We need a low driverless carrier for car plants. It drives under a parts table, lifts it, takes it to the line and sets it down. Table and parts weigh up to 1,000 kg, with the centre of gravity up to 0.9 m high and 100 mm off centre. The tables have 970 mm clear between the legs where the carrier enters and 1,100 mm the other way, and their undersides are 280 to 310 mm above the floor. Get the feet at least 15 mm clear, in under 5 seconds. The table must keep its heading while the carrier turns beneath it, or make a quarter turn in 4 seconds. Some users will bolt a pallet frame on top.

Aisles are tight, so it has to turn on the spot within 1.35 m. I want 1.4 m/s forwards fully loaded, and a stop from full speed within 1.5 m, because people walk there. Floors have dips and humps of 10 mm, and it mustn't lose its grip on them. Oil drips and swarf fall on it. It finds its way by printed codes on the floor and under the tables, and it must run 4 hours between charges at a dock. Our service hoist takes 260 kg. The safety standard is ISO 3691-4.

We plan 500 a year, and each should cost us no more than about €12,000 to build. We have the usual machine builder's shop: machining, sheet metal, welding and assembly, with a paint line next door. Outside we can get castings, forgings, extrusions, pressings, plastics and rubber, gears, heat treatment and circuit boards, plus the normal catalogue parts. Please make sure a flat battery or a stuck lift doesn't strand it for a day.

The designer's answer:

## What the tables and the load demand

The lowered top must pass under 280 mm, and the raised top must reach at least 325 mm (310 + 15). I choose a 60 mm stroke, from 268 to 328 mm.

I estimate the carrier at about 224 kg, so the wheels bear 1,224 × 9.81 = 12.0 kN. The hard case is a safety stop with the load high and 100 mm off centre. At 1.57 m/s and 1.2 m/s², braking takes 1.57² / 2.4 = 1.03 m, which leaves room for reaction time within 1.5 m.

A plain rectangle of 832 × 1,182 mm over the bumpers would sweep 1,445 mm. With bowed ends and chamfered corners it sweeps about 1,225 mm. The table's legs stand 733 mm from the centre, so the body (613 mm) turns inside them.

## Choices that set the layout

| Question | Chosen | Rejected, and why |
|---|---|---|
| Grip on uneven floors | Each drive wheel shares a rocker with a front castor | Rigid chassis: a drive wheel hangs over a 10 mm dip. Sprung wheels: springs for the loaded 4.7 kN would lift the empty carrier, which weighs 2.2 kN |
| Lift | Two scissors, one screw | Central column: it blocks the cameras' view up and down. Four corner screws: four nuts and thrust bearings, and a belt round battery and motors |
| Body shells | Laser-cut, rolled and welded sheet | Pressings: large dies to pay off over 500 sets a year |
| Lifting plate | 9.53 mm aluminium, 17 kg | Aluminium of 12.7 mm: it leaves 9 mm under the lowest table, which a 10 mm hump uses up. Steel of 9.53 mm: 49 kg, which takes the carrier to about 256 kg and leaves 4 kg under the hoist's limit before the cables are counted |

## Keeping the drive wheels on the floor

The rocker hinge is 190 mm ahead of the axle, and the front castor 250 mm ahead of the hinge. With the castors trailing by 22 mm, the drive wheels carry 462/652 × 228/418 = 39% of a central load. The ±3° swing lets wheel and castor differ by 22 mm in height.

A hinge nearer the axle would add grip but let the rear lift in a stop. With the load 100 mm ahead, its weight holds the rear down with 9.81 kN × 90 mm = 883 N m. Braking tips with 1.2 kN × 800 mm = 960 N m. The frame's own 120 kg or so, centred about 190 mm behind the hinge, adds some 220 N m. Raising the lowest table lifts the load by 48 mm and costs 57 N m, which leaves about 8% on estimated weights. Whether the rear stays down is open until the frame is weighed; if it doesn't, the ramp must be gentler.

| Axis | Needed | Available |
|---|---|---|
| Each wheel | 12 N m to roll at 2% resistance; 73 N m to brake | 2.4 × 20 × 0.9 = 43 N m continuous; braking limited to 80 N m |
| Lift screw | 10.4 kN / tan 28° = 19.6 kN | about 30 kN continuous |
| Turntable | 231 kg m² × 0.98 rad/s² = 226 N m for a 1.2 × 1.1 m load 100 mm off centre | 300 N m |

The 750 W wheel servos run at 3,000 rpm through 20:1 hub reducers inside the 200 mm wheels, which gives 1.57 m/s. Under a central load a wheel bears about 2.3 kN; with the load to one side on a twisted floor I estimate up to 4 kN, against the reducer's 6 kN.

## Lifting a tonne from 268 mm

The links are 186 mm between end pins and rise from 28° to 52°. Starting at 15° would save height but take 39 kN of thrust, almost the drive's 40 kN limit. A 32 × 10 ball screw moves the crosshead 51 mm. At 20 mm/s that takes 2.5 s, or about 3 s with ramps.

The raised pins are only 113.5 mm apart, so an off-centre load weighs heavily on the upper carriages. In a stop with the load ahead, each takes (9.81 × 164 + 1.2 × 665) / 113.5 / 2 = 10.6 kN, which is why I use roller guides of 46 kN static. Links lie in pairs about each rail, so no pin is cocked. Four 25 mm posts take side loads.

Two ties above the screw and the base below it close the thrust. Even if the ties took all 40 kN, each would see 20,000 / (29 × 7.94) = 87 MPa.

A 160-tooth slewing ring carries the plate, turned by a 400 W servo at 320:1 overall. No cable enters the turning part. The plate has eight M8 threads and two 12 mm pin holes for a pallet frame.

That frame is the plate's hard case, as its rails lie 350 mm from the centre; a table bears on the mat, closer to the ring. In a stop with the load 100 mm ahead, one rail bears 9.81 / 2 + (9.81 × 100 + 1.2 × 574) / 700 = 7.3 kN, 124 mm outside the ring's screws. Over the 450 mm between the outer bolts, the plate sees 6 × 7,300 × 124 / (450 × 9.53²) = 133 MPa. 6061-T6 yields at about 240 MPa, which covers a single stop. Fatigue at the countersunk holes, loaded at every lift, has to be worked out before release.

## Materials and processes at 500 a year

| Pieces | Material | Process and what it asks |
|---|---|---|
| Frame plates | S355 | Laser cut; tabs and slots locate them for welding |
| Pads, post feet, hinge bosses | S355 | Turned, welded in, then machined |
| Lift base, deck | S355 | Laser cut, both faces milled for the rails |
| Shells; cable ducts | DC01 | Laser cut, rolled or folded, welded |
| Crosshead, shoes, lift blocks, drive plates | 7075-T6 | Milled; the crosshead's four carriage seats in one set-up |
| Scissor links | 42CrMo4 | Laser cut, ground to 9 mm, reamed |
| Pins, pinion | 16MnCr5 | Turned, hardened and ground; pinion hobbed |
| Lifting plate, wheel hubs | 6061-T6 | Laser cut and drilled; hubs turned |
| Electronics tray, shelf, camera bridge | 5052-H32 | Laser cut |
| Corner insets, scanner tray, antenna cover | ABS | Moulded, with draft |
| Charging bezel; lenses | ABS V0; PC | Moulded |
| Tyres | TPU | Moulded into grooves and pockets of the rim |

The cost aim keeps dies away from the big shells and limits moulds to small pieces. It also favours one 750 W servo type for both wheels and lift.

## Oil, swarf and people

A bellows closes the gap under the raised deck. A collar and sponge seal form a gutter that drains into the wheel wells. The scanner has its own tray, and acrylic windows cover both cameras' openings.

A safety scanner looks forward, switch edges run round both ends, and each corner has a stop button. Motors brake on a watched ramp before their torque is cut and the holding brakes close. The lowered plate still leaves 26 mm over the scanner, so that it doesn't trap a finger. At the lower hard stop only 22 mm is left, so the post feet must stop it 3 mm higher. The lower limit sensor then trips only about 0.2 mm of screw travel before them, so they must withstand being struck at full speed.

## Power and cable runs

The battery is 48 V, 40 Ah, or 1.92 kWh. A lockable isolator cuts both battery and charger. Leads cross the wheel motors in ducts and the lift on a shelf; the deck's three leads hang in an energy chain.

A flat carrier can start its controls from the charger. A separate back-up battery releases the wheel brakes for pushing by hand.

## Building and repairing it

1. Weld the frame, then machine pads, post feet and hinge bores.
2. Pin in the rockers and fit posts and castors.
3. Bolt in the lift base, built on the bench, and pin the scissors to it.
4. Fit the electrics, lower the deck, pin it, and only then tighten the guide bushes on their posts.
5. Slide in the drive modules from the sides; fit ring, bellows and plate.
6. Slide in the battery from the rear, fit the charging port, then the shells.

The battery comes out rearwards, with rear shell and port removed, and itself clears the lift at any height. The rear shell must rise 36 mm to pass the bar beneath it, though, and the lowered plate leaves only 27 mm. If the lift is stuck down, the lifting plate therefore comes off first; its twelve screws are reached from above. The lift motor comes out alone with the front shell off; if the lift is down, the lifting plate must come off too.

## Check against the brief

| Target | Verdict |
|---|---|
| 1,000 kg, 0.9 m high, 100 mm off centre | Lifting: met by calculation, 19.6 of 30 kN; proof load to be tested. Stopping with the load ahead: not shown until the frame is weighed. Twisted floor with the load aft: not met unless the frame gives, so the rear castors must be stronger |
| Under 280 mm tables | Met on a level floor: 267.6 mm, which leaves 12.4 mm. A 10 mm hump takes that down to 2.4 mm, and a table whose feet stand in a dip can use up the rest, so the plant must be asked to level rough spots under tables or keep tables off them |
| Feet 15 mm clear in 5 s | To be tested: 17.6 mm on the highest table and a level floor, which leaves 2.6 mm for sag; about 3 s. Missed with the carrier in a 10 mm dip: 7.6 mm, so the stroke must grow by at least 7.4 mm or pick-up spots be level |
| 970 mm between legs | Met: 832 mm with the plate lengthwise. Across, it is 940 mm and leaves 15 mm a side |
| Turn within 1.35 m | Met: about 1.225 m |
| Heading kept; quarter turn in 4 s | Met by calculation: 2.6 s with 1 s ramps |
| 1.4 m/s forwards | Met where the floor grips: 1.57 m/s |
| Stop within 1.5 m | To be tested: 1.03 m plus reaction, if the floor grips |
| Grip over 10 mm | To be tested; the swing allows it |
| Pallet frame | Threads and pin holes are there; the plate's fatigue strength isn't shown yet |
| Oil and swarf | To be tested |
| Codes on floor and tables | To be tested; one camera looks each way |
| 4 hours | To be tested: allows 480 W on average. Full load at top speed takes 377 W at the wheels alone, so the duty cycle has to be worked out |
| 260 kg | To be weighed: I aim for 200 kg, but the pieces add up to about 224 kg |
| ISO 3691-4 | To be tested, once the risk assessment and the safety functions' performance levels are worked out |
| Not stranded by flat battery or stuck lift | Flat battery: charger start and brake release provide for it, but pushing a full load takes 240 N plus the drives' drag, which has to be measured. Stuck lift: missed; the carrier still drives, but nothing lowers the lift by hand, so a loaded table must be jacked off it. The lift drive needs a hand crank and a brake release that shuts when let go, both worked without reaching under the load; where they fit and how hard the load pushes on the crank have to be worked out. Neither frees a jammed screw or gearbox, so the manual calls for jacks to be kept ready |
| €12,000 | Not costed, which must be done before release; sheet shells, few moulds and shared servos serve it |

These weak spots remain:

- **Floor grip:** with the load 100 mm aft, a stop needs friction of 1.47 / 4.3 = 0.34, which an oily floor may not give. As people walk there, speed on oily stretches is cut until a loaded stop measured on them fits in 1.5 m, and the scanner's field for that speed is set to reach beyond that stop; this costs travel time. Peak torque on sills needs about 0.54; sills where the wheels slip must be ramped.
- **Reversing:** the scanner doesn't look back, and grip is poorer that way. Braking from 0.3 m/s would take 0.3² / 2.4 = 38 mm, more than the 18 mm switch edge, and could crush a foot. Reverse is therefore held to 0.1 m/s, which brakes in 4 mm, or lower still until braking and reaction together fit in the edge's measured give; this slows docking. A carried table's legs begin 550 mm from the centre and can stand out past the edge at 591 mm, so with a table up the carrier turns beneath it and drives forwards.
- **Twisted floors:** one rear castor may lift. With the load 100 mm aft the other would then carry about 5 kN, over its 3.9 kN rating, unless the frame gives. This needs a test before release. The rear castors must be rated for at least 5 kN, or 510 kg; whether such castors fit the same height has to be checked.

The model that follows doesn't yet have the lift's hand crank and brake release, the higher post feet or the stronger rear castors. All of them must be settled before release.

design.py (build123d, millimetres) builds the pieces and their assembly, and ends with product, the parts list, where each made piece names the folder of its shop programs. Its other words: bodies: what moves as one, the first standing still; joins: how the copies of a body hold; joints: a tree, each at 0 in the pose drawn; stops: copies that meet at the end of a range; loops: pins that close a linkage; couples: gears, screws, belts and cables; rolls: how it runs on the floor; cables: drawn only; order: each copy with the way it comes from, and how far; show: about six seconds of the product at work; along: threaded on before the wire is fixed; slings: cloth or cord fast to two bodies; carries: the load of its use; yearly: how many are made in a year; spec: the ratings, loads, sizes and flows of such a product; drives: what moves each axis; tools: tool points with their payload. Part 1 of 5:

FILE: design.py
"""Under-ride lifting carrier for 1,000 kg: welded frame, two drive wheels on rockers, scissor lift and turntable.

The scanner looks along +y, the charging port along -y, and the lift stands raised.
"""
import functools
import math

from build123d import *


LOW = (Align.CENTER, Align.CENTER, Align.MIN)
HIGH = (Align.CENTER, Align.CENTER, Align.MAX)
SIDES = (1, -1)


def polar(radius, angle):
    return radius * math.cos(math.radians(angle)), radius * math.sin(math.radians(angle))


def circle_of(count, diameter, start=0, at=(0, 0)):
    return [(at[0] + x, at[1] + y) for x, y in (polar(diameter / 2, start + 360 * k / count) for k in range(count))]


def both(*points):
    """Each point and its twin across the centre line."""
    return [(s * x, y) for s in SIDES for x, y in points]


def corners_of(dx, dy, at=(0, 0)):
    return [(at[0] + s * dx / 2, at[1] + t * dy / 2) for s in SIDES for t in SIDES]


def outward(angle):
    """The outline's normal, so many degrees round from the long axis."""
    return Vector(*polar(1, 90 - angle))


# Stock sheet and plate
SKIN_T, STRIP_T, RIB_T, BAR_T, PLATE_T, THICK_T, HEAVY_T = 1.52, 3.04, 4.76, 6.35, 7.94, 9.53, 12.7
LINK_T, FACED_T = 9, 12  # the two thickest, machined on both faces

# ISO metric screws
PITCH = {3: 0.5, 4: 0.7, 5: 0.8, 6: 1, 8: 1.25, 10: 1.5, 12: 1.75}
CLEAR = {3: 3.4, 4: 4.5, 5: 5.5, 6: 6.6, 8: 9, 10: 11}
CAP_HEAD = {3: (5.5, 2.5), 4: (7, 3), 5: (8.5, 4), 6: (10, 5), 8: (13, 6), 10: (16, 8)}  # ISO 4762: head, key
BUTTON_HEAD = {3: (5.7, 2), 4: (7.6, 2.5), 5: (9.5, 3), 6: (10.5, 4), 12: (21, 8)}  # ISO 7380: head, key
SUNK_HEAD = 2.24  # ISO 10642: head over thread
LEAD_IN = 0.5
EDGE_BREAK = 0.3  # on the cut edges that a hand meets, where the piece is too large to tumble
END_PLAY, FRAME_PLAY = 0.3, 0.5  # beside the links, and beside the rockers
LOCK_WASHER_T, RIVET_HEAD, RIVET_HOLE, RIVET_DEPTH = 1, 1, 7, 12.3

# Outline of the body in plan
HALF_W, END_Y, END_R, CORNER_R = 400, 575, 840, 30
END_ANGLE, CHAMFER_ANGLE = 19, 48
END_FLAT = 4  # straight between the bow and its corner bend
END_C = Vector(0, END_Y - END_R)
NOSE_C = END_C + outward(END_ANGLE) * (END_R - CORNER_R) + outward(END_ANGLE + 90) * END_FLAT
CHAMFER_L = (HALF_W - CORNER_R - NOSE_C.X) / math.cos(math.radians(CHAMFER_ANGLE))
SIDE_C = NOSE_C + outward(CHAMFER_ANGLE + 90) * CHAMFER_L
CORNER = Plane(SIDE_C + outward(CHAMFER_ANGLE) * CORNER_R, x_dir=outward(CHAMFER_ANGLE - 90), z_dir=outward(CHAMFER_ANGLE))

# Shells
SHELL_Z, FRONT_TOP, REAR_TOP, SEAM_Y = 70, 188, 218, 5
ARCH_R, ARCH_Z = 124, 87
MUDGUARD_R = 129.5
MUDGUARD_FROM = math.degrees(math.asin(SEAM_Y / MUDGUARD_R))
MUDGUARD_TO = math.degrees(math.acos((FRONT_TOP - SKIN_T - ARCH_Z) / MUDGUARD_R))
OPENING_R = 321  # round the lift
# A collar under each top and a seal on the bellows' hoop make a gutter, whose ends drain into the wheel wells
FRONT_COLLAR_H, REAR_COLLAR_H, COLLAR_FROM = 10, 36, 16
SEAL_H, SEAL_SQUEEZE, SEAL_FROM = 6, 0.4, 13
NOTCH_TOP, NOTCH_SIDE_ANGLE, NOTCH_END_ANGLE = 118, 70, 17.7
SCANNER_NOTCH_W, SCANNER_NOTCH_Z, SCANNER_NOTCH_Y = 106, 154, 437
PORT_W, PORT_Z0, PORT_Z1, PORT_GAP = 97, 72.5, 189.5, 1.5
SIDE_SCREW_Y, SIDE_SCREW_Z = (145, 320), 79
TOP_SCREW = (200, 398)  # with these four screws out, their M12 threads take eye bolts (DIN 580) to hoist or tow by
SIDE_HOLE_D, TOP_SCREW_HOLE_D = 6, 14  # oversize for the welded shells
TOP_PILLAR_Y, TOP_PILLAR = 205, 55  # two bright screws hold the front top down beside the lift, on pillars of the side ribs
COVER_L, COVER_W, COVER_H, COVER_Y, COVER_SCREW_X = 184, 44, 11, 346, 80
COVER_WINDOW = (140, 30)  # lets the radio through the steel top
WALL, DRAFT = 2.2, 2  # of the mouldings
BOSS_D, BOSS_PILOT = 6, 2.3  # for 2.9 tapping screws

# Corner insets, in the corner's own frame: u along the chamfer, z up, w outward
INSET_U0, INSET_U1, INSET_Z0, INSET_PROUD = -10, 186.5, 52, 0.5
POCKET_U, POCKET_Z, POCKET_L, POCKET_H, POCKET_DEPTH = 77, 96.5, 144, 37, 20
POCKET_WALL, POCKET_ROUND = 2.4, 1.2
STOP_U, RESET_U, START_U, MODE_U = 35, 75, 98, 130
LEGEND = (55, 33, 1)
LENS_U0, LENS_U1, LENS_Z, LENS_H, LENS_PROUD, LENS_WALL = 0, 182, 66, 18, 6, 1.5
LENS_ROUND = 0.8  # inside, where its face meets its rim, and one wall more outside
LENS_PEG_D, LENS_PEG_PITCH, LENS_SOCKET_D = 4, 140, 6
LIGHT_L, LIGHT_W, LIGHT_SCREW_PITCH, BOARD_T = 130, 13, 110, 1.6
LIGHT_WINDOW = (14, 10)  # for the board's plug

# Charging port
PORT_Y = 574
FUNNEL_Z, FUNNEL_MOUTH, FUNNEL_THROAT, FUNNEL_DEPTH = 119, (82, 81), (25, 64), 25
FUNNEL_ROUND = 1.2  # in its corners and at its root
SOCKET_BORE, SOCKET_WALL = [size + 1 for size in FUNNEL_THROAT], 2.5  # wider than the throat, so that the plug meets no ledge
POWER_BUTTON_Z = 177
PORT_BOSSES = corners_of(68, 44, (0, FUNNEL_Z))
SOCKET_SCREWS, SOCKET_FLANGE_T = [(0, FUNNEL_Z + s * 42) for s in SIDES], 5
PORT_BRACKET_W, PORT_BRACKET_TOP, PORT_BRACKET_Y, PORT_FOOT_Y = 110, 168, 547, 508
PORT_FEET = both((42, 521))

# Skirt and bumper
GROUND_GAP = 25
FLOOR_T, FLOOR_SUNK = RIB_T, 1.6  # the skirt's edge stands proud of the floor for the weld
FLOOR_Z = GROUND_GAP + FLOOR_SUNK + FLOOR_T
SKIRT_IN, SKIRT_Y, SKIRT_TOP, SKIRT_EAR_TOP, SKIRT_EAR_L = SKIN_T + RIVET_HEAD, 128, 72, 94, 34
BACKING_Y, BACKING_ANGLE, BACKING_TOP, BACKING_WINDOW = 370, 18, 132, (151.5, 44.5)  # frame behind each inset, clear of the round at its recess
PLUG_NOTCH = (LIGHT_WINDOW[0] + 4, 2 * (SKIRT_TOP - LENS_Z) + LIGHT_WINDOW[1] + 4)  # for the lights' plugs
BUMPER_PROUD, BUMPER_H, BUMPER_Y, BUMPER_Z = 16, 24, 136, 37.5
BUMPER_RAIL_H, BUMPER_RAIL_Y, BUMPER_SCREW_Y, BUMPER_SCREW_ANGLE, BUMPER_HOLE_D = 14, 140, (165, 350), 8, 4

# Castors
CASTOR_AT, CASTOR_H, CASTOR_WHEEL_D, CASTOR_TRAIL, CASTOR_HOLE_R, CASTOR_PCD = (230, 440), 119, 75, 22, 72, 92
CASTOR_TOP = CASTOR_H + PLATE_T

# Frame
TAB_L, TAB_H, TAB_PLAY = 20, 4, 0.2  # each upright plate stands with its tabs in slots of the floor
RIB_X = 302  # outer face of the side ribs
RIB_IN = RIB_X - PLATE_T
CROSS_Y, BULKHEAD_Y, BULKHEAD_TOP, FRONT_RIB_TOP = 355, -111, 116, 90
WEB_X, WEB_Y, WEB_END_Y = 142, CROSS_Y + RIB_T, 545  # keels and webs lie in one line
WEB_WINDOWS, BULKHEAD_WINDOWS, LIGHTENING = [(410, 71), (488, 71)], both((215, 68)), (62, 42)
HOOP_POST = 150
HOOP_Z = FLOOR_Z + HOOP_POST
RIB_LEDGE = FRONT_TOP - SKIN_T - TOP_PILLAR
TOP_PILLARS = both((RIB_X - PLATE_T / 2, TOP_PILLAR_Y))
RIB_OUTLINE = [(-412, FLOOR_Z), (WEB_Y, FLOOR_Z), (WEB_Y, FRONT_RIB_TOP), (285, RIB_LEDGE), (190, RIB_LEDGE), (70, HOOP_Z), (-70, HOOP_Z), (-150, CASTOR_TOP),
               (-CROSS_Y, CASTOR_TOP), (-CROSS_Y, CASTOR_H), (-412, CASTOR_H)]
MOTOR_WINDOW_W, ARM_WINDOW_H, RIB_WINDOW_H = 108, 88, 112
KEEL_TOP, KEEL_DIP = 72, 45  # it dips under the lift motor
KEEL_OUTLINE = [(BULKHEAD_Y + RIB_T, FLOOR_Z), (CROSS_Y, FLOOR_Z), (CROSS_Y, KEEL_TOP), (345, KEEL_TOP), (318, KEEL_DIP), (282, KEEL_DIP), (255, KEEL_TOP), (BULKHEAD_Y + RIB_T, KEEL_TOP)]
ROOF_L, ROOF_W, ROOF_END_W, ROOF_POST_W = 430, 32, 26, 42  # a bar under each shell's top, on posts of the webs
CASTOR_PLATE_OUTLINE = [(WEB_X, CROSS_Y), (RIB_X, CROSS_Y), (RIB_X, 440), (230, 512), (WEB_X, 512)]
DUCT_W, DUCT_Z, DUCT_H, DUCT_Y = 56, 157, 18, (-66, 64)
BUMPER_LEAD_Y, BUMPER_LEAD_D = 152, 6
DRAINS, DRAIN_D = both((30, 559)), 8  # under the open edge of the scanner's tray
TIE_HOLE_X, TIE_HOLE_D, TIE_HOLE_DROP = (30, 100), 5, 12
SPLASH_X, SPLASH_GAP = 320, 4  # the front walls of the wheel wells leave room for the rockers
# Thickness of each upright plate, and the middles of its tabs
UPRIGHTS = {"Side rib": (PLATE_T, (-260, 190, 320)), "Bulkhead": (RIB_T, (-265, 0, 265)), "Front rib": (RIB_T, (-100, 100)), "Cross rib": (RIB_T, (-100, 100)),
            "Keel": (PLATE_T, (-30, 235)), "Castor web": (RIB_T, (385, 505)), "Nose web": (RIB_T, (385, 505)), "Hinge cheek": (PLATE_T, (-20, 20)),
            "Isolator panel": (RIB_T, (-18, 18)), "Post web": (RIB_T, (0,))}

# Rockers: each side has its own, with the drive wheel behind the hinge and the front castor ahead of it.
# The drive wheels carry 39% of the load. With 1,000 kg at 0.9 m high, a safety stop asks the floor for a friction of 0.28, or 0.34 with the load
# 100 mm aft, and the rear castors stay down with it 100 mm ahead; a hinge still nearer the axle would let them lift.
AXLE_Z, HINGE_Y, HINGE_Z, ROCK = 100, 190, 100, 3
FLANGE_T = 1.5  # of the composite bushes
ARM_X = RIB_X + FRAME_PLAY + FLANGE_T  # inner face of the arm
ARM_STEP_Y, ARM_END_Y, ROCKER_TOP = 412, 450, CASTOR_H + HEAVY_T  # the arm's nose bears on the castor's plate
ARM_OUTLINE = [(-100, 40), (100, 40), (125, 64), (380, 64), (ARM_STEP_Y, 90), (ARM_STEP_Y, ROCKER_TOP), (ARM_END_Y, ROCKER_TOP), (ARM_END_Y, 146), (125, 146), (100, 160), (-100, 160)]
ROCKER_RELIEF_X = 286  # ahead of the nose the plate is cut back, and swings down behind the corner's buttons
ROCKER_PLATE_OUTLINE = [(ARM_X, 345), (ARM_X, ARM_STEP_Y), (ARM_X + HEAVY_T, ARM_STEP_Y), (ARM_X + HEAVY_T, ARM_END_Y), (ROCKER_RELIEF_X, ARM_END_Y),
                        (245, 502), (215, 502), (170, 455), (170, 425), (215, 378), (286, 378)]
STOP_PIN_Y, STOP_PIN_D, STOP_PIN_SEAT, STOP_SLOT_W = 280, 16, 15.97, 17.5
HINGE_PIN_D, HINGE_BUSH_D, HINGE_BOSS_D, HINGE_BOSS_L, HINGE_SPIGOT_D = 25, 28, 46, 62, 40
CHEEK_X, CHEEK_W = ARM_X + HINGE_BOSS_L + FLANGE_T + FRAME_PLAY, 64  # holds the pin's outer end

# Drive units
WHEEL_D, WHEEL_W, WHEEL_X, HUB_D = 200, 50, 348, 185
HUB_RECESS_D, HUB_WEB_Z, HUB_WEB_T, WHEEL_PILOT, WHEEL_PCD = 156, 32, 10, 32, 62
HUB_POCKET_D = 164
RIM_GROOVE_Z, RIM_GROOVE_W, RIM_KEYS, RIM_KEY_D, RIM_KEY_H = 8, 6, 12, 12, 3  # the tread fills two grooves and a ring of pockets
DRIVE_PLATE, REDUCER_PILOT, REDUCER_PCD = (194, 144), 100, 122
DRIVE_SCREWS, DRIVE_DOWELS = corners_of(164, 90), both((82, 0))
DOWEL_D, DOWEL_L, DOWEL_SLIP, DOWEL_PRESS = 8, 20, 8.03, 7.97
DRIVE_X = ARM_X + HEAVY_T
REDUCER_X = DRIVE_X + HEAVY_T
REDUCER_BACK = HEAVY_T
# Servo frames: flange, spigot, bolt circle, screw, shaft, shaft length, key, and the lengths of stator, brake and encoder
SERVO = {750: (80, 70, 90, 5, 19, 35, 6, 100, 36, 24), 400: (60, 50, 70, 4, 14, 30, 5, 78, 32, 20)}

# Scissor lift
STROKE, OVERRUN, UNDERRUN = 60, 2, 4  # and on to the upper and the lower hard stop
LINK_L, LINK_W, LINK_EYE_R, LOW_ANGLE = 186, 54, 18, 28
PIN_D, BUSH_D = 20, 23
RISE = LINK_L * math.sin(math.radians(LOW_ANGLE)) + STROKE
LINK_ANGLE = math.degrees(math.asin(RISE / LINK_L))
SPAN = LINK_L * math.cos(math.radians(LINK_ANGLE))
TRAVEL = LINK_L * math.cos(math.radians(LOW_ANGLE)) - SPAN
PIVOT_Y = -64
SLIDER_Y = PIVOT_Y + SPAN
OVERRUN_TRAVEL = SPAN - math.sqrt(LINK_L**2 - (RISE + OVERRUN) ** 2)
# Roller guides, size 20, 46 kN static: a safety stop with 1,000 kg, 0.9 m high and 100 mm ahead, puts 11 kN on each upper carriage.
# That load 100 mm to one side yaws the crosshead with up to 1,850 N m; it stands on two carriages a rail, which take this as side forces.
RAIL_W, RAIL_H, RAIL_PITCH = 20, 20, 30
LOWER_RAIL, UPPER_RAIL = (230, 83, 8), (160, 75, 5)  # length, middle, screws
RAIL_PIN_L, RAIL_PIN_PROUD, RAIL_PIN_IN = 14, 3.5, 25  # each rail is pushed against two pins
CARRIAGE_W, CARRIAGE_H, CARRIAGE_L, CARRIAGE_STEEL, CARRIAGE_HOLES = 44, 30, 86, 58, (32, 36)
LOWER_CARRIAGES = (-35, 52)  # from the links' pin
SHOE_L, SHOE_H, SHOE_PIN, SHOE_SINK_D, SHOE_SINK = 50, 30, 12.5, 9.5, 5
PIN_H = CARRIAGE_H + SHOE_PIN
PAD_D, PAD_H, PAD_SPIGOT_D = 26, 1.4, 18  # seats of the lift base, faced after welding
BASE_Z = FLOOR_Z + PAD_H + FACED_T
LOWER_Z = BASE_Z + PIN_H
UPPER_Z = LOWER_Z + RISE
DECK_Z = UPPER_Z + PIN_H
DECK_TOP = DECK_Z + FACED_T
SCISSOR_X = 95  # middle of rails and blocks; the links lie in pairs about it, so that no pin is cocked and no carriage rolled
LINK_STEP = END_PLAY + FLANGE_T + LINK_T
WIDE_W = CARRIAGE_W + 2 * LINK_STEP  # of the blocks between the outer links
BLOCK_L, BLOCK_H, ANCHOR_H, BLOCK_SCREW, BLOCK_DOWEL = 62, PIN_H + 16, PIN_H + 19, 21, 12
ANCHOR_NOSE, ANCHOR_NOSE_H = 11, 21  # reaches over the carriage to the crosshead's leg: the upper hard stop
SHORT_GRIP = WIDE_W + END_PLAY
LONG_GRIP = SHORT_GRIP + 2 * LINK_STEP
HINGE_GRIP = CHEEK_X + PLATE_T - RIB_IN + 2 * FRAME_PLAY
CROSSHEAD_LEG = SPAN - OVERRUN_TRAVEL - BLOCK_L / 2 - ANCHOR_NOSE
CROSSHEAD_BAR, CROSSHEAD_FACE, CROSSHEAD_BOSS = 26, 77, (96, 76)  # both faces of its bar from the pin, and the nut's boss
# Shoulders under the crosshead bear on its carriages' inner faces, as the rails do on their pins: the screws' friction alone doesn't hold its yaw
CARRIAGE_SHOULDER_H, CARRIAGE_PLAY = 4, 0.05
TOE_W, TOE_H, TOE_Y = 10, 9, -49  # a toe at each leg's end passes under the links and carries the rear shoulder
CROSSHEAD_SCREWS = [p for at in both(*[(SCISSOR_X, y) for y in LOWER_CARRIAGES]) for p in corners_of(*CARRIAGE_HOLES, at)]
NUT_D, NUT_L, NUT_FLANGE, NUT_FLANGE_T = 50, 90, 80, 12  # ball nut 32 x 10 with four turns, DIN 69051
NUT_HOLES = [polar(65 / 2, a) for a in (0, 45, 135, 180, 225, 315)]
SCREW_D, SCREW_LEAD, SCREW_L, SCREW_COLLAR = 32, 10, 158, 6
HOUSING_Y, HOUSING_T, HOUSING_W = 202, 56, 80
HOUSING_SCREWS, HOUSING_DOWELS = corners_of(2 * SCISSOR_X, 34), both((SCISSOR_X, 0))
TIE_W, TIE_HEAD, TIE_END = 40, (64, 28), 12  # ties above the screw and the base below it share its thrust in plain tension
# No dowel closes a loop: an anchor block stands on one round and one diamond pin, and a tie has one dowel at each end. The bearing block hangs on the ties
# and finds the nut's line before it is screwed tight; the base's share of the thrust, 6.2 kN a side at most, passes by the friction of those screws.
ANCHOR_SCREWS, ANCHOR_DOWELS = both((20, -BLOCK_SCREW)) + [(0, BLOCK_SCREW)], [(0, -BLOCK_SCREW)]
PIVOT_SCREWS = [(0, s * BLOCK_SCREW) for s in SIDES]
BEARING_BORE, BEARING_OD, BEARING_T, CONE_W, CUP_W = 25, 52, 19.25, 18, 15  # taper roller bearing 32205 B
SHOULDER_D, SHOULDER_T = 41, 8  # the cups stand back to back on a rib of the block, which takes the thrust either way
BEARING_PAIR, LOCK_NUT_H = 2 * BEARING_T + SHOULDER_T, 10  # the nut bears on a cone's back alone, and sets the pair without play
NUT_THREAD, GEARBOX_THREAD, CLAMP_THREAD = 20, 14, 10
GEARBOX_SCREWS = corners_of(62, 62)
BASE_OUTLINE = [(134, -100), (134, 262), (70, 262), (70, 196)]
BASE_SCREWS = both((44, -87), *[(124, y) for y in (-15, 76, 188)])
CAMERA_HOLE_D, BRIDGE_W, BRIDGE_H, BRIDGE_POSTS = 90, 90, 90, corners_of(72, 72)
FLOOR_WINDOW_D, FLOOR_WINDOW_LAP = 88, 6
CAMERA_EAR, CAMERA_PILOT, CAMERA_TURN = 31, 12, 45
# Each sensor sees a carriage's steel over the whole stroke, and is set in its slots to lose it just past one end: 1.8 mm of the screw, or 90 ms, before the lower hard stop
SWITCH_W, SWITCH_GAP, SWITCH_BEYOND, SWITCH_SLOT = 10, 1, 0.3, 3
LIMIT_SWITCHES = [(SCISSOR_X + (CARRIAGE_W + SWITCH_W) / 2 + SWITCH_GAP, round(SLIDER_Y + y + s * (CARRIAGE_STEEL / 2 - SWITCH_BEYOND), 1))
                  for s, y in zip(SIDES, (LOWER_CARRIAGES[1], LOWER_CARRIAGES[0] + TRAVEL))]
IMU_AT, IMU_EAR = (0, -68), 22
POST_D, POST_ANGLE, POST_TOP = 25, 34, 249
POST_X = (WEB_X + PLATE_T + RIB_IN) / 2  # midway between keel and side rib
POST_R = POST_X / math.cos(math.radians(POST_ANGLE))
POST_ANGLES = (POST_ANGLE, 180 - POST_ANGLE, 180 + POST_ANGLE, -POST_ANGLE)
GUIDE_D, GUIDE_L, GUIDE_FLANGE, GUIDE_PCD = 40, 112, 62, 51  # lined plain bush in the sizes of LMF25L
GUIDE_FLANGE_T, GUIDE_FLOAT = 10, 0.6  # each bush finds its post before it is screwed tight
FOOT_D, FOOT_SPIGOT_D, FOOT_HOLE_D, FOOT_BORE, FOOT_GRIP = 38, 32, 20, POST_D - 0.04, 45
FOOT_H = DECK_Z - STROKE - UNDERRUN - GUIDE_L - FLOOR_Z  # the lower hard stop
POST_Z = FLOOR_Z + FOOT_H - FOOT_GRIP
POST_WEB_L = RIB_IN - POST_X - FOOT_D / 2

# Cable ways at the lift: the deck's leads hang in an energy chain, and those that cross the lift lie on a shelf over the crosshead
CHAIN_AT, CHAIN_R, CHAIN_OUTSIDE, CHAIN_INSIDE = (-199, -86, 115), 38, (15, 27), (10.5, 20)  # middle of its bend, which sinks by half the stroke
CHAIN_END_L, CHAIN_END_T, CHAIN_SCREW_PITCH = 20, 6, 14
CHAIN_BRACKET_H, CHAIN_BRACKET_FOOT, CHAIN_FOOT_SCREW = 105, 26, 18
CHAIN_BRACKET_X = CHAIN_R + CHAIN_OUTSIDE[0] / 2 + CHAIN_END_T
CHAIN_DECK_SCREWS, CHAIN_FLOOR_SCREWS = (circle_of(2, CHAIN_SCREW_PITCH, 90, (CHAIN_AT[0] + s * (CHAIN_BRACKET_X + CHAIN_FOOT_SCREW), CHAIN_AT[1])) for s in SIDES)
SHELF_OUTLINE = [(-44, 50), (-12, 50), (-12, 146), (140, 146), (140, 178), (30, 178), (30, 198), (-140, 198), (-140, 146), (-44, 146)]
SHELF_POST, SHELF_POST_Y = 20, 152
SHELF_TIE_HOLES = [(-20, 62), (-20, 128)] + both(*[(x, 153) for x in (60, 128)])
DECK_CLAMPS = {(-115, 160): 0, (CHAIN_AT[0] + CHAIN_R, 10): 90}  # place and turn
BLOCK_CLAMPS, BLOCK_CLAMP_H = both((59, 0)), 24

# Turntable
MODULE, RING_TEETH, PINION_TEETH, BACKLASH = 3, 160, 20, 0.15
PINION_ANGLE = 26 * 360 / RING_TEETH
PINION_AT = polar(MODULE * (RING_TEETH + PINION_TEETH) / 2, PINION_ANGLE)
PINION_W, PINION_BORE, PINION_KEY, PINION_KEY_TO, PINION_GAP = 19, 16, 5, 10.3, 2
RING_H, RING_STEP, RING_BORE, RING_RACE, RING_INNER_PCD, RING_OUTER_PCD, RING_SCREWS = 27, 4, 388, 430, 408, 452, 12
DECK_R, DECK_EAR_W, DECK_WINDOW_R, DECK_WINDOW_X = 220, 70, 180, 64
TURN_CASE_D, TURN_PILOT, TURN_PILOT_H, TURN_SEAT_H, TURN_PCD, TURN_NECK = 68, 50, 3, 3.5, 60, 25
GUARD_R, GUARD_H, GUARD_DROP = 305, 47, 10
BELLOWS_R, BELLOWS_T, BELLOWS_FOLDS = 314.5, 0.4, 8
HOOP_SCREW_Y, HOOP_POST_R, HOOP_POST_ANGLE, HOOP_THREAD = 25, 297, 72, 8
HOOP_SCREWS, HOOP_POST_AT = corners_of(2 * RIB_X - PLATE_T, 2 * HOOP_SCREW_Y), polar(HOOP_POST_R, HOOP_POST_ANGLE)
WINDOW_D, WINDOW_T, WINDOW_SCREWS = 156, 4, circle_of(4, 138, 45)
ZERO_AT, ZERO_D = (-178, -20), 12
TOP_Z = DECK_TOP + RING_H
WHEEL_RATIO, LIFT_RATIO, TURN_RATIO = 20, 25, 40

# Lifting plate, turned across the body; a pallet frame fits round its edge. Lowered, it leaves a finger 25 mm over scanner, shells and antenna cover.
TOP_L, TOP_W, TOP_T, TOP_CORNER, TOP_R = 940, 740, THICK_T, (140, 110), 20
TOP_HOLE_D, MAT_D, MAT_T = 120, 614, 2  # a table bears on the mat, close to the ring
FRAME_SCREWS = [p for pitch in (150, 450) for p in corners_of(pitch, TOP_W - 40)]  # the frame's rails lie on the long edges, on eight M8 bolts
FRAME_PINS, FRAME_PIN_D = both((TOP_L / 2 - 20, 0)), 12  # its two pins centre and clock it

# Electrics
BATTERY, BATTERY_Z = (278, 354, 104), SKIRT_TOP + 2  # it slides out at the rear, over the skirt and under the bellows, at any height of the lift
BATTERY_Y = BULKHEAD_Y - 2 - BATTERY[1] / 2
BATTERY_SCREWS = both((127, BATTERY_Y - BATTERY[1] / 2 - 32))
BATTERY_PINS, BATTERY_PIN_D = both((65, BATTERY_Z + 16)), 10  # hold its front in the bulkhead
BATTERY_RAIL_W, BATTERY_RAIL_END = 30, -512
TRAY_W, TRAY_L, TRAY_AT = 264, 178, (0, 457)
TRAY_SCREWS = corners_of(TRAY_W - 16, TRAY_L - 16, TRAY_AT)
ISOLATOR_AT, ISOLATOR_W, ISOLATOR_DEPTH, ISOLATOR_KNOB_D, ISOLATOR_HOLE_D = (372, -345, 165), 62, 50, 40, 52  # the main switch, sunk in the right side
ISOLATOR_SCREWS = corners_of(46, 46)
TRAY_Z = FLOOR_Z + STRIP_T
BOARD_AT, BOARD_L, BOARD_W, BOARD_POST = (60, 457), 100, 130, 12
BOARD_HOLES = corners_of(BOARD_L - 10, BOARD_W - 10) + both((BOARD_L / 2 - 5, 0))
BOARD_PLUGS = {
    **{name: (x, -57) for name, x in zip(("computer", "supply", "bus", "battery"), (-27, -9, 9, 27))},
    **{name: (43, y) for name, y in zip(("speaker", "light 4", "light 3", "light 2", "light 1"), (-48, -24, -12, 12, 24))},
    **{name: (-43, y) for name, y in zip(("power", "start"), (-16, 12))},
}
CLINCH_HOLE, STANDOFF_HOLE = 5.4, 4.2
SCANNER_Y, SCANNER_Z = 520, 150
SCANNER_SCREWS = corners_of(70, 30, (0, 500))
SCANNER_FEET = both((158, 480), (158, 514))
SCANNER_BRACKET_Y, SCANNER_BRACKET_X = (466, 528), (138, 170)
SCANNER_SEAT_X, SCANNER_SEAT_TOP = 134, CASTOR_H + BAR_T
TUB_W, TUB_L, TUB_H, TUB_EDGE_Y, TUB_RAKE, TUB_NOTCH = 122, 142, 35.5, 570, 3, (6, 18)  # the scanner's tray
TUB_DRAFT = 3.5  # the mould's halves shut on each other along its walls
EAR_T = 3
SOCKET_H = 10
# Each kind of lead has a connector of its own, round or oblong; "power" is a covered pair of M6 studs for ring lugs of up to 16 mm2
CONNECTORS = {"power": (20, 34, 16), "motor": (20, 30, 14), "supply": (10, 12, 12), "tap": (12, 12, 12), "bus": (14, 16, 12), "data": (14, SOCKET_H), "signal": (10, SOCKET_H)}
TAP_FUSE_D, TAP_FUSE_H, TAP_STUD = 11, 26, 7.5  # a "tap" takes a fuse holder, so that no thin lead starts unfused at a heavy pole


def row(kind, x, y, pitch, *names):
    return {name: (kind, x + k * pitch, y) for k, name in enumerate(names)}


# Housed units: middles, turn, length between the ears, width, height and connectors
UNITS = {
    "Servo drive": ([(345, -228), (-345, -228), (262, 264), (-264, -264)], 90, 140, 44, 88,
                    row("power", -57, 0, 24, "in", "out") | row("motor", -8, 0, 0, "motor") | row("data", 15, -11, 18, "encoder", "speed")
                    | row("bus", 15, 7, 18, "bus in", "bus out") | row("signal", 50, -11, 13, "high", "low") | row("signal", 56, 6, 0, "release")),
    "Safety controller": ([(195, 264)], 90, 140, 66, 44,
                          row("signal", -55, -22, 22, "stop 3", "stop 4", "bumper 2", "bumper 1", "stop 1", "reset")
                          | row("signal", -55, 0, 22, "contactor", "precharge") | row("data", -11, 0, 22, "speed 1", "speed 2", "scanner") | row("signal", 55, 0, 0, "stop 2")
                          | row("supply", -58, 22, 0, "supply") | row("signal", -40, 22, 18, "charge", "isolator") | row("bus", 0, 22, 22, "lift", "wheels", "board")
                          | row("signal", 61, 22, 0, "release")),
    "Radio": ([(-172, -172)], 90, 70, 52, 30, row("signal", -22, 0, 20, "antenna 1", "antenna 2") | row("data", 22, 0, 0, "data")),
    "Navigation computer": ([(-58, 457)], 90, 112, 110, 44,
                            row("data", -22, 11, 22, "camera 1", "camera 2", "radio") | row("supply", -22, -11, 0, "supply") | row("signal", 11, -11, 0, "sensor")),
    "Fuse block": ([(168, -250)], 90, 100, 38, 34, row("power", -37, 0, 24, "battery", "drives", "charge") | row("supply", 36, 0, 0, "logic")),
    "Contactor": ([(216, -290), (266, -290)], 90, 90, 44, 48,
                  row("power", -32, 0, 22, "in", "out", "out 2") | row("tap", 34, -13, 0, "in tap") | row("signal", 34, 0, 0, "coil and mirror") | row("tap", 34, 13, 0, "out tap")),
    "Charge diode": ([(347, -359)], 90, 56, 38, 22, row("power", -14, 0, 28, "out", "in")),
    "Precharge relay": ([(243, -203)], 0, 56, 34, 30, row("supply", -18, 0, 18, "in", "out") | row("signal", 18, 0, 0, "coil")),
    "Brake chopper": ([(-222, 216)], 0, 104, 60, 50, row("power", -36, -4, 0, "in")),
    "Diode module": ([(-162, -300)], 90, 56, 30, 30, row("supply", -18, 0, 18, "charger", "battery", "out")),
    "Converter": ([(-208, -286)], 90, 100, 50, 30, row("supply", -36, -4, 24, "in", "out 3", "out", "out 2")),
    "Release battery": ([(-340, -363)], 90, 70, 56, 42, row("supply", 0, 0, 22, "in", "out")),
    "Release relay": ([(94, 325)], 0, 56, 44, 30, row("signal", -18, 11, 18, "button 2", "button 1", "monitor") | row("signal", -18, -11, 36, "left", "right") | row("supply", 0, -11, 0, "supply")),
}
ON_FRONT_TRAY = ("Navigation computer",)
ON_FLOOR = tuple(name for name in UNITS if name not in ON_FRONT_TRAY)
SPEAKER_AT = (-351, 340)
SPEAKER_SCREWS = corners_of(53, 53, SPEAKER_AT)


def unit_screws(names):
    return [p for n in names for at in UNITS[n][0] for p in circle_of(2, UNITS[n][2] + 14, UNITS[n][1], at)]


def shifted(points, dx, dy):
    return [(x + dx, y + dy) for x, y in points]


def rail_holes(count):
    return [(0, (k - (count - 1) / 2) * RAIL_PITCH) for k in range(count)]


POSTS = [polar(POST_R, a) for a in POST_ANGLES]
LOWER_RAIL_SCREWS, UPPER_RAIL_SCREWS = (both(*shifted(rail_holes(count), SCISSOR_X, y)) for _, y, count in (LOWER_RAIL, UPPER_RAIL))
LOWER_RAIL_PINS, UPPER_RAIL_PINS = (corners_of(2 * SCISSOR_X + RAIL_W + DOWEL_D, length - 2 * RAIL_PIN_IN, (0, y)) for length, y, _ in (LOWER_RAIL, UPPER_RAIL))
BLOCK_SCREWS = both(*shifted(PIVOT_SCREWS, SCISSOR_X, PIVOT_Y))
ROUND_PINS, DIAMOND_PINS = (both((SCISSOR_X + s * BLOCK_DOWEL, PIVOT_Y)) for s in SIDES)
GUIDE_SCREWS = [p for at, a in zip(POSTS, POST_ANGLES) for p in circle_of(4, GUIDE_PCD, a + 45, at)]
SWITCH_SCREWS = [(x, y + s * 9) for x, y in LIMIT_SWITCHES for s in SIDES]
IMU_SCREWS = circle_of(2, 2 * IMU_EAR, 0, IMU_AT)
CAMERA_SCREWS = circle_of(2, 2 * CAMERA_EAR) + circle_of(2, 2 * CAMERA_EAR, CAMERA_TURN)
HOUSING_MID = HOUSING_Y + HOUSING_T / 2
TIE_SCREWS = both(*shifted(ANCHOR_SCREWS, SCISSOR_X, PIVOT_Y)) + shifted(HOUSING_SCREWS, 0, HOUSING_MID)
TIE_DOWELS = shifted(ANCHOR_DOWELS, 0, PIVOT_Y) + [(0, HOUSING_MID)]
TIE_SCREW_HOLES = [(x - SCISSOR_X, y) for x, y in TIE_SCREWS if x > 0]
TIE_THREADS = {5: [(0, SHELF_POST_Y)]}
INNER_RING_SCREWS = circle_of(RING_SCREWS, RING_INNER_PCD, 15)
OUTER_RING_SCREWS = circle_of(RING_SCREWS, RING_OUTER_PCD, 15)


# ---------------------------------------------------------------- features that many pieces share

def holes(points, d, plane=Plane.XY, reach=400):
    """Through holes square to a plane."""
    with Locations(plane), Locations(*points):
        Cylinder(d / 2, reach, mode=Mode.SUBTRACT)


def sunk(points, d, depth, plane):
    """Flat-bottomed holes down from a plane."""
    with Locations(plane), Locations(*points):
        Cylinder(d / 2, depth, align=HIGH, mode=Mode.SUBTRACT)


def countersinks(points, d, mouth, plane):
    with Locations(plane), Locations(*points):
        Cone(d / 2 - 0.2, mouth / 2, (mouth - d) / 2 + 0.2, align=HIGH, mode=Mode.SUBTRACT)


def seats(points, d, thickness):
    """Reamed or bored holes through a piece that lies on z = 0, with a lead-in at both mouths."""
    holes(points, d)
    countersinks(points, d, d + 2 * LEAD_IN, Plane.XY.offset(thickness))
    countersinks([(x, -y) for x, y in points], d, d + 2 * LEAD_IN, Plane((0, 0, 0), (1, 0, 0), (0, 0, -1)))


def tapped(points, d, depth, plane):
    """Blind threads, with the tap drill three pitches deeper."""
    sunk(points, d, depth, plane)
    sunk(points, round(d - PITCH[d], 1), depth + 3 * PITCH[d], plane)


def disc(d, z0, z1, mode=Mode.ADD, at=(0, 0)):
    with Locations((*at, z0)):
        Cylinder(d / 2, z1 - z0, align=LOW, mode=mode)


def slab(length, width, z0, z1, radius=0, at=(0, 0), mode=Mode.ADD, taper=0):
    with BuildSketch(Plane.XY.offset(z0), mode=Mode.PRIVATE) as outline:
        with Locations(at):
            RectangleRounded(length, width, radius) if radius else Rectangle(length, width)
    extrude(outline.sketch, amount=z1 - z0, taper=taper, mode=mode)


def border(faces):
    """The edges round a patch of faces."""
    edges = [edge for face in faces for edge in face.edges()]
    return ShapeList(edge for edge in edges if edges.count(edge) == 1)


def plate_edges(piece):
    """The cut edges on both faces of a flat piece."""
    return border(piece.faces().filter_by(Plane.XY))


def root_edges(piece, z):
    """Where walls leave the flat face at that height."""
    face = piece.faces().filter_by(Plane.XY).filter_by_position(Axis.Z, z - 0.01, z + 0.01)[0]
    return [edge for wire in face.inner_wires() for edge in wire.edges()]


def profile(points, radius=0, plane=Plane.XY):
    """A sketch through corner points, anticlockwise, with its corners rounded."""
    with BuildSketch(plane, mode=Mode.PRIVATE) as outline:
        Polygon(*points, align=None)
        if radius:
            fillet(outline.vertices(), radius)
    return outline.sketch


def symmetric(half):
    return half + [(-x, y) for x, y in reversed(half)]


def turned(points):
    revolve(profile(points, plane=Plane.XZ), Axis.Z)


def rim(inset, start):
    """One end's outline, so far inside the shell's face, from y = start on one side round to the other."""
    r = CORNER_R - inset
    right = [Vector(HALF_W - inset, start), SIDE_C + outward(90) * r, SIDE_C + outward(CHAMFER_ANGLE) * r, NOSE_C + outward(CHAMFER_ANGLE) * r,
             NOSE_C + outward(END_ANGLE) * r, END_C + outward(END_ANGLE) * (END_R - inset)]
    points = right + [Vector(-p.X, p.Y) for p in reversed(right)]
    with BuildLine(mode=Mode.PRIVATE) as path:
        for a, b, radius in zip(points, points[1:], (0, r, 0, r, 0, END_R - inset, 0, r, 0, r, 0)):
            RadiusArc(a, b, -radius) if radius else Line(a, b)
    return path.wire()


def plan(inset, start):
    """The area inside that outline."""
    with BuildSketch(mode=Mode.PRIVATE) as area:
        with BuildLine():
            add(rim(inset, start))
            Line((inset - HALF_W, start), (HALF_W - inset, start))
        make_face()
    return area.sketch


def band(inset, thickness, start, z0, z1):
    """A strip on edge that follows the outline."""
    with BuildSketch(Plane.XY.offset(z0), mode=Mode.PRIVATE) as strip:
        add(plan(inset, start))
        add(plan(inset + thickness, start - 1), mode=Mode.SUBTRACT)
    extrude(strip.sketch, amount=z1 - z0, dir=(0, 0, 1))


def band_edges(piece, inset, thickness):
    """The cut edges on both faces of such a strip."""
    edges = ShapeList()
    for outline in (rim(inset, 0), rim(inset + thickness, 0)):
        edges += border(face for face in piece.faces() if all(outline.distance_to((v.X, v.Y, 0)) < 0.01 for v in face.vertices()))
    return edges


def wall_plane(point, angle, z, side=1):
    """A plane that touches the outline at a point of its right half, or at the twin on the left."""
    return Plane((side * point.X, point.Y, z), x_dir=outward(side * angle - 90), z_dir=outward(side * angle))


def chamfer_point(u, inset):
    return CORNER.from_local_coords((u, 0, -inset))


def side_screw_planes(inset):
    return [wall_plane(Vector(HALF_W - inset, y), 90, SIDE_SCREW_Z, s) for s in SIDES for y in SIDE_SCREW_Y]


def light_screw_planes(inset, pitch=LIGHT_SCREW_PITCH):
    return [wall_plane(chamfer_point(POCKET_U + t * pitch / 2, inset), CHAMFER_ANGLE, LENS_Z, s) for s in SIDES for t in SIDES]


def bumper_screw_planes(inset):
    spots = [(Vector(HALF_W - inset, y), 90) for y in BUMPER_SCREW_Y]
    spots += [(chamfer_point(CHAMFER_L / 2, inset), CHAMFER_ANGLE), (END_C + outward(BUMPER_SCREW_ANGLE) * (END_R - inset), BUMPER_SCREW_ANGLE)]
    return [wall_plane(point, angle, BUMPER_Z, s) for s in SIDES for point, angle in spots]


def wall_holes(planes, d):
    with Locations(*planes):
        Cylinder(d / 2, 10, mode=Mode.SUBTRACT)


def guard_screw_planes(radius, z):
    return [Plane((*polar(radius, a), z), x_dir=(0, 0, 1), z_dir=(*polar(1, a), 0)) for a in POST_ANGLES]


# ---------------------------------------------------------------- shells

def shell_openings():
    """Wheel arches and corner notches of a shell's wall."""
    with BuildSketch(Plane.YZ, mode=Mode.PRIVATE) as arch:
        with Locations((0, ARCH_Z)):
            Circle(ARCH_R)
            Rectangle(2 * ARCH_R, ARCH_Z, align=(Align.CENTER, Align.MAX))
    extrude(arch.sketch, amount=HALF_W + 1, both=True, mode=Mode.SUBTRACT)
    wedge = [SIDE_C, SIDE_C + outward(NOTCH_SIDE_ANGLE) * 90, END_C + outward(NOTCH_END_ANGLE) * (END_R + 60), END_C + outward(NOTCH_END_ANGLE) * (END_R - 30)]
    with BuildSketch(mode=Mode.PRIVATE) as notches:
        Polygon(*wedge, align=None)
        mirror(about=Plane.YZ)
    extrude(notches.sketch, amount=NOTCH_TOP, dir=(0, 0, 1), mode=Mode.SUBTRACT)


def finish_wall(wall, welded):
    """Breaks the edges that take no weld, and sets the screw holes."""
    chamfer([edge for edge in band_edges(wall, 0, SKIN_T) if not welded(edge @ 0.5)], EDGE_BREAK)
    wall_holes(side_screw_planes(0), SIDE_HOLE_D)


def make_front_wall():
    with BuildPart() as wall:
        band(0, SKIN_T, SEAM_Y, SHELL_Z, REAR_TOP + 5)
        with BuildSketch(Plane.YZ):  # the wall rises over the wheel
            with Locations((0, FRONT_TOP - SKIN_T)):
                Rectangle(END_Y + 1, 50, align=(Align.MIN, Align.MIN))
            with Locations((0, ARCH_Z)):
                Circle(MUDGUARD_R, mode=Mode.SUBTRACT)
        extrude(amount=HALF_W + 1, both=True, mode=Mode.SUBTRACT)
        shell_openings()
        slab(SCANNER_NOTCH_W, 40, SCANNER_NOTCH_Z, REAR_TOP, at=(0, END_Y), mode=Mode.SUBTRACT)
        finish_wall(wall, lambda p: p.Z > FRONT_TOP - 2 * SKIN_T and math.hypot(p.Y, p.Z - ARCH_Z) > MUDGUARD_R - SKIN_T)  # welded under top and mudguards
    return wall.part


def make_rear_wall():
    with BuildPart() as wall:
        band(0, SKIN_T, SEAM_Y, SHELL_Z, REAR_TOP - SKIN_T)
        shell_openings()
        with BuildSketch(Plane.XZ.offset(-END_Y)):
            RectangleRounded(PORT_W + 2 * PORT_GAP, 2 * (PORT_Z1 + PORT_GAP), 6 + PORT_GAP)
        extrude(amount=20, both=True, mode=Mode.SUBTRACT)
        wall_holes([wall_plane(Vector(HALF_W, -ISOLATOR_AT[1]), 90, ISOLATOR_AT[2], -1)], ISOLATOR_HOLE_D)
        finish_wall(wall, lambda p: p.Z > REAR_TOP - 2 * SKIN_T)  # welded under the top
    return wall.part


def make_front_top():
    with BuildPart() as top:
        with BuildSketch():
            add(plan(0, (MUDGUARD_R + SKIN_T) * math.sin(math.radians(MUDGUARD_TO))))
            Circle(OPENING_R, mode=Mode.SUBTRACT)
            with Locations((0, END_Y)):
                RectangleRounded(SCANNER_NOTCH_W, 2 * (END_Y - SCANNER_NOTCH_Y), 6, mode=Mode.SUBTRACT)
        extrude(amount=SKIN_T, dir=(0, 0, 1))
        chamfer(top.edges().group_by(Axis.Z)[-1], EDGE_BREAK)
        holes(both(TOP_SCREW), TOP_SCREW_HOLE_D)
        holes(TOP_PILLARS, CLEAR[4] + 0.5)
    return top.part


def make_rear_top():
    with BuildPart() as top:
        with BuildSketch():
            add(plan(0, SEAM_Y))
            Circle(OPENING_R, mode=Mode.SUBTRACT)
            with Locations((0, COVER_Y)):
                RectangleRounded(*COVER_WINDOW, 5, mode=Mode.SUBTRACT)
        extrude(amount=SKIN_T, dir=(0, 0, 1))
        chamfer(top.edges().group_by(Axis.Z)[-1], EDGE_BREAK)
        holes(both(TOP_SCREW), TOP_SCREW_HOLE_D)
        holes(both((COVER_SCREW_X, COVER_Y)), CLEAR[3])
    return top.part


def make_mudguard():
    with BuildPart() as guard:
        with BuildSketch():
            Circle(MUDGUARD_R + SKIN_T)
            Circle(MUDGUARD_R, mode=Mode.SUBTRACT)
            Polygon((0, 0), outward(MUDGUARD_TO) * 200, outward(MUDGUARD_FROM) * 200, align=None, mode=Mode.INTERSECT)
        extrude(amount=HALF_W - OPENING_R)
    return guard.part


def collar(height):
    with BuildPart() as strip:
        with BuildSketch(Plane.XZ.rotated((0, 0, COLLAR_FROM))):
            with Locations((OPENING_R, 0)):
                Rectangle(SKIN_T, height, align=(Align.MIN, Align.MAX))
        revolve(axis=Axis.Z, revolution_arc=180 - 2 * COLLAR_FROM)
    return strip.part


def make_front_collar():
    return collar(FRONT_COLLAR_H)


def make_rear_collar():
    return collar(REAR_COLLAR_H)


def tub_body(wall):
    """The room in the scanner's tray, which lies rim down; grown by a wall, its outside."""
    with BuildPart(mode=Mode.PRIVATE) as body:
        slab(TUB_W + 2 * wall, 2 * (TUB_L + wall), 0, TUB_H + wall, 8 + wall, at=(0, TUB_EDGE_Y), taper=TUB_DRAFT)
        fillet(body.edges().group_by(Axis.Z)[-1], 2 + wall)
    return body.part

def tub_openings():
    """All that lies beyond the tray's open edge, and the notch for the scanner's lead."""
    top, (width, depth) = TUB_H + WALL, TUB_NOTCH
    with BuildPart(mode=Mode.PRIVATE) as openings:
        beyond = [(TUB_EDGE_Y - TUB_RAKE, 0), (TUB_EDGE_Y + 2 * TUB_L, 0), (TUB_EDGE_Y + 2 * TUB_L, top), (TUB_EDGE_Y, top)]
        extrude(profile(beyond, plane=Plane.YZ), amount=TUB_W, both=True)
        extrude(profile(symmetric([(width / 2 + 2, -depth), (width / 2, depth)]), 2, Plane.XZ.offset(TUB_L - TUB_EDGE_Y)), amount=2 * WALL, both=True)
    return openings.part


def make_scanner_tray():  # lines the scanner's notch, and leads what falls in to the front wall, past the boards
    with BuildPart() as tray:
        add(tub_body(WALL))
        add(tub_body(0), mode=Mode.SUBTRACT)
        add(tub_openings(), mode=Mode.SUBTRACT)
        holes(SCANNER_SCREWS, CLEAR[5])
    return tray.part


def cover_room():
    with BuildPart(mode=Mode.PRIVATE) as room:
        slab(COVER_L - 2 * WALL, COVER_W - 2 * WALL, 0, COVER_H - WALL, 10 - WALL, taper=DRAFT)
        fillet(room.edges().group_by(Axis.Z)[-1], 3 - WALL)
    return room.part


def make_antenna_cover():
    with BuildPart() as cover:
        slab(COVER_L, COVER_W, 0, COVER_H, 10, taper=DRAFT)
        fillet(cover.edges().group_by(Axis.Z)[-1], 3)
        add(cover_room(), mode=Mode.SUBTRACT)
        with Locations(*both((COVER_SCREW_X, 0))):  # screw bosses
            Cone(BOSS_D / 2, BOSS_D / 2 + 0.15, COVER_H - WALL, align=LOW)
            Cylinder(BOSS_PILOT / 2, COVER_H - WALL, align=LOW, mode=Mode.SUBTRACT)
    return cover.part


@functools.cache
def corner_body(inset):
    """All that lies so far behind the shell's face, in the corner's own frame."""
    with BuildPart(mode=Mode.PRIVATE) as body:
        extrude(CORNER.location.inverse() * plan(inset, 300), amount=FRONT_TOP, dir=(0, 1, 0))
    return body.part


def pocket(grow):
    """The recess that guards the buttons; grown by a wall, its back."""
    with BuildPart(mode=Mode.PRIVATE) as room:
        with BuildSketch(Plane.XY.offset(INSET_PROUD)):
            with Locations((POCKET_U, POCKET_Z)):
                RectangleRounded(POCKET_L + 2 * grow, POCKET_H + 2 * grow, 3 + grow)
        extrude(amount=-(INSET_PROUD + POCKET_DEPTH + grow), taper=DRAFT)
        fillet(room.edges().group_by(Axis.Z)[0], POCKET_ROUND + grow)
    return room.part


def inset_openings(buttons):
    """The holes of an inset, as a sketch."""
    with BuildSketch(mode=Mode.PRIVATE) as openings:
        for u, d in [(STOP_U, 16), *buttons]:
            with Locations((u, POCKET_Z)):
                Circle(d / 2 + 0.1)
        with Locations((POCKET_U, LENS_Z)):
            RectangleRounded(*LIGHT_WINDOW, 2)
            with GridLocations(LIGHT_SCREW_PITCH, 0, 2, 1):
                Circle(CLEAR[3] / 2)
            with GridLocations(LENS_PEG_PITCH, 0, 2, 1):
                Circle(LENS_SOCKET_D / 2)
    return openings.sketch


def corner_inset(buttons, hand):
    with BuildPart() as inset:
        add(corner_body(-INSET_PROUD))
        add(corner_body(SKIRT_IN), mode=Mode.SUBTRACT)
        add(pocket(POCKET_WALL))
        fillet(root_edges(inset, -SKIRT_IN), POCKET_ROUND)
        slab(INSET_U1 - INSET_U0, NOTCH_TOP - 0.5 - INSET_Z0, -30, 5, at=((INSET_U0 + INSET_U1) / 2, (NOTCH_TOP - 0.5 + INSET_Z0) / 2), mode=Mode.INTERSECT)
        add(pocket(0), mode=Mode.SUBTRACT)
        fillet(root_edges(inset, INSET_PROUD), POCKET_ROUND)
        extrude(inset_openings(buttons), amount=30, both=True, mode=Mode.SUBTRACT)
        if hand < 0:
            mirror(about=Plane.YZ, mode=Mode.REPLACE)
    return inset.part


INSETS = {"front right": ([(RESET_U, 16), (START_U, 16), (MODE_U, 12)], 1), "front left": ([(MODE_U, 12)], -1), "rear left": ([], 1), "rear right": ([], -1)}


def make_front_right_inset():
    return corner_inset(*INSETS["front right"])


def make_front_left_inset():
    return corner_inset(*INSETS["front left"])


def make_rear_left_inset():
    return corner_inset(*INSETS["rear left"])


def make_rear_right_inset():
    return corner_inset(*INSETS["rear right"])


def lens_body(wall):
    """The lens as a solid bar that runs back into the corner; less a wall, its hollow."""
    with BuildPart(mode=Mode.PRIVATE) as bar:
        slab(LENS_U1 - LENS_U0 + 1 - 2 * wall, LENS_H + 1 - 2 * wall, -14, LENS_PROUD + 1, 6 - wall, at=((LENS_U0 + LENS_U1) / 2, LENS_Z), taper=DRAFT)
        add(corner_body(wall - LENS_PROUD), mode=Mode.INTERSECT)
        fillet(border(bar.faces().filter_by(lambda face: face.normal_at().Z > 0.5)), LENS_ROUND + LENS_WALL - wall)
    return bar.part


def make_light_lens():
    tip = -SKIRT_IN - STRIP_T - 2
    with BuildPart() as lens:
        add(lens_body(0))
        add(lens_body(LENS_WALL), mode=Mode.SUBTRACT)
        add(corner_body(-INSET_PROUD), mode=Mode.SUBTRACT)
        with Locations(*[(POCKET_U + s * LENS_PEG_PITCH / 2, LENS_Z, tip) for s in SIDES]):  # pegs that push into rubber grommets
            Cone(LENS_PEG_D / 2 - 0.1, LENS_PEG_D / 2 + 0.1, LENS_PROUD - LENS_WALL - tip, align=LOW)
    return lens.part


def funnel(grow):
    with BuildPart(mode=Mode.PRIVATE) as cone:
        for (w, h), depth in ((FUNNEL_MOUTH, 0), (FUNNEL_THROAT, FUNNEL_DEPTH)):
            with BuildSketch(Plane.XY.offset(-depth)):
                with Locations((0, FUNNEL_Z)):
                    RectangleRounded(w + 3 * grow, h + 2.2 * grow, FUNNEL_ROUND + grow)
        loft(ruled=True)
    return cone.part


def make_port_bezel():
    with BuildPart() as bezel:
        slab(PORT_W, PORT_Z1 - PORT_Z0, -WALL, 0, 6, at=(0, (PORT_Z0 + PORT_Z1) / 2))
        add(funnel(WALL))
        fillet(root_edges(bezel, -WALL), FUNNEL_ROUND)
        with Locations(*[(x, z, PORT_BRACKET_Y - PORT_Y) for x, z in PORT_BOSSES]):  # screw bosses
            Cone(BOSS_D / 2, BOSS_D / 2 + 0.3, PORT_Y - PORT_BRACKET_Y - 1, align=LOW)
            Cone(BOSS_PILOT / 2 + 0.05, BOSS_PILOT / 2 - 0.1, 16, align=LOW, mode=Mode.SUBTRACT)
        add(funnel(0), mode=Mode.SUBTRACT)
        holes([(0, POWER_BUTTON_Z)], 16.2)
    return bezel.part


# ---------------------------------------------------------------- chassis

BUMPER_LEAD = wall_plane(Vector(HALF_W - SKIRT_IN, BUMPER_LEAD_Y), 90, BUMPER_Z)


def make_skirt():
    with BuildPart() as skirt:
        band(SKIRT_IN, STRIP_T, SKIRT_Y, GROUND_GAP, SKIRT_EAR_TOP)
        with BuildSketch(Plane.YZ):  # ears behind the shell's screws
            with Locations((0, SKIRT_TOP)):
                Rectangle(END_Y, 50, align=(Align.MIN, Align.MIN))
            with Locations(*[(y, SKIRT_TOP) for y in SIDE_SCREW_Y]):
                Rectangle(SKIRT_EAR_L, 60, mode=Mode.SUBTRACT)
        extrude(amount=HALF_W, both=True, mode=Mode.SUBTRACT)
        with BuildSketch(mode=Mode.PRIVATE) as backing:  # takes the blow on the stop button
            Polygon((HALF_W - 60, BACKING_Y), (HALF_W + 60, BACKING_Y), *[END_C + outward(BACKING_ANGLE) * (END_R + s * 60) for s in SIDES], align=None)
            mirror(about=Plane.YZ)
            add(plan(SKIRT_IN, SKIRT_Y), mode=Mode.INTERSECT)
            add(plan(SKIRT_IN + STRIP_T, SKIRT_Y), mode=Mode.SUBTRACT)
        extrude(Pos(0, 0, SKIRT_TOP) * backing.sketch, amount=BACKING_TOP - SKIRT_TOP, dir=(0, 0, 1))
        with BuildSketch(*[wall_plane(chamfer_point(POCKET_U, SKIRT_IN), CHAMFER_ANGLE, SKIRT_TOP, s) for s in SIDES]):
            RectangleRounded(*PLUG_NOTCH, 6)
            with Locations((0, POCKET_Z - SKIRT_TOP)):
                RectangleRounded(*BACKING_WINDOW, 6)
        extrude(amount=5, both=True, mode=Mode.SUBTRACT)
        chamfer(band_edges(skirt, SKIRT_IN, STRIP_T), EDGE_BREAK)
        wall_holes(side_screw_planes(SKIRT_IN), RIVET_HOLE)
        wall_holes(light_screw_planes(SKIRT_IN, LENS_PEG_PITCH), LENS_SOCKET_D)
        wall_holes(bumper_screw_planes(SKIRT_IN), 3)
        wall_holes(light_screw_planes(SKIRT_IN), 3)
        wall_holes([BUMPER_LEAD], BUMPER_LEAD_D)
    return skirt.part


def make_bumper_rail():
    with BuildPart() as rail:
        band(SKIRT_IN - STRIP_T, STRIP_T, BUMPER_RAIL_Y, BUMPER_Z - BUMPER_RAIL_H / 2, BUMPER_Z + BUMPER_RAIL_H / 2)
        wall_holes(bumper_screw_planes(SKIRT_IN), BUMPER_HOLE_D)
        wall_holes([BUMPER_LEAD], BUMPER_LEAD_D)
    return rail.part


FLOOR_THREADS = {4: unit_screws(ON_FLOOR) + SPEAKER_SCREWS + CHAIN_FLOOR_SCREWS, 5: TRAY_SCREWS, 6: [(x, -y) for x, y in PORT_FEET] + [HOOP_POST_AT]}


def make_main_floor():
    with BuildPart() as floor:
        with BuildSketch():
            for turn in (0, 180):
                add(plan(SKIRT_IN + STRIP_T, SKIRT_Y), rotation=turn)
            Rectangle(2 * RIB_X, 2 * SKIRT_Y + 2)
        extrude(amount=FLOOR_T, dir=(0, 0, 1))
        holes(CASTORS, 2 * CASTOR_HOLE_R)
        holes(CENTRE, FLOOR_WINDOW_D - 2 * FLOOR_WINDOW_LAP)
        slab(TRAY_W - 36, TRAY_L - 30, 0, FLOOR_T, 10, at=TRAY_AT, mode=Mode.SUBTRACT)
        holes([SPEAKER_AT] + circle_of(6, 32, 0, SPEAKER_AT), 9)
        holes(DRAINS, DRAIN_D)
        holes(POSTS, FOOT_SPIGOT_D + TAB_PLAY)
        holes(BASE_SCREWS, PAD_SPIGOT_D + TAB_PLAY)
        for name, (thickness, tabs) in UPRIGHTS.items():
            with Locations(*on(PLACES[name], [(u, 0) for u in tabs], thickness / 2)):
                Box(TAB_L + TAB_PLAY, 4 * FLOOR_T, thickness + TAB_PLAY, mode=Mode.SUBTRACT)
        chamfer(plate_edges(floor), EDGE_BREAK)
        for d, points in FLOOR_THREADS.items():
            holes(points, d)
    return floor.part
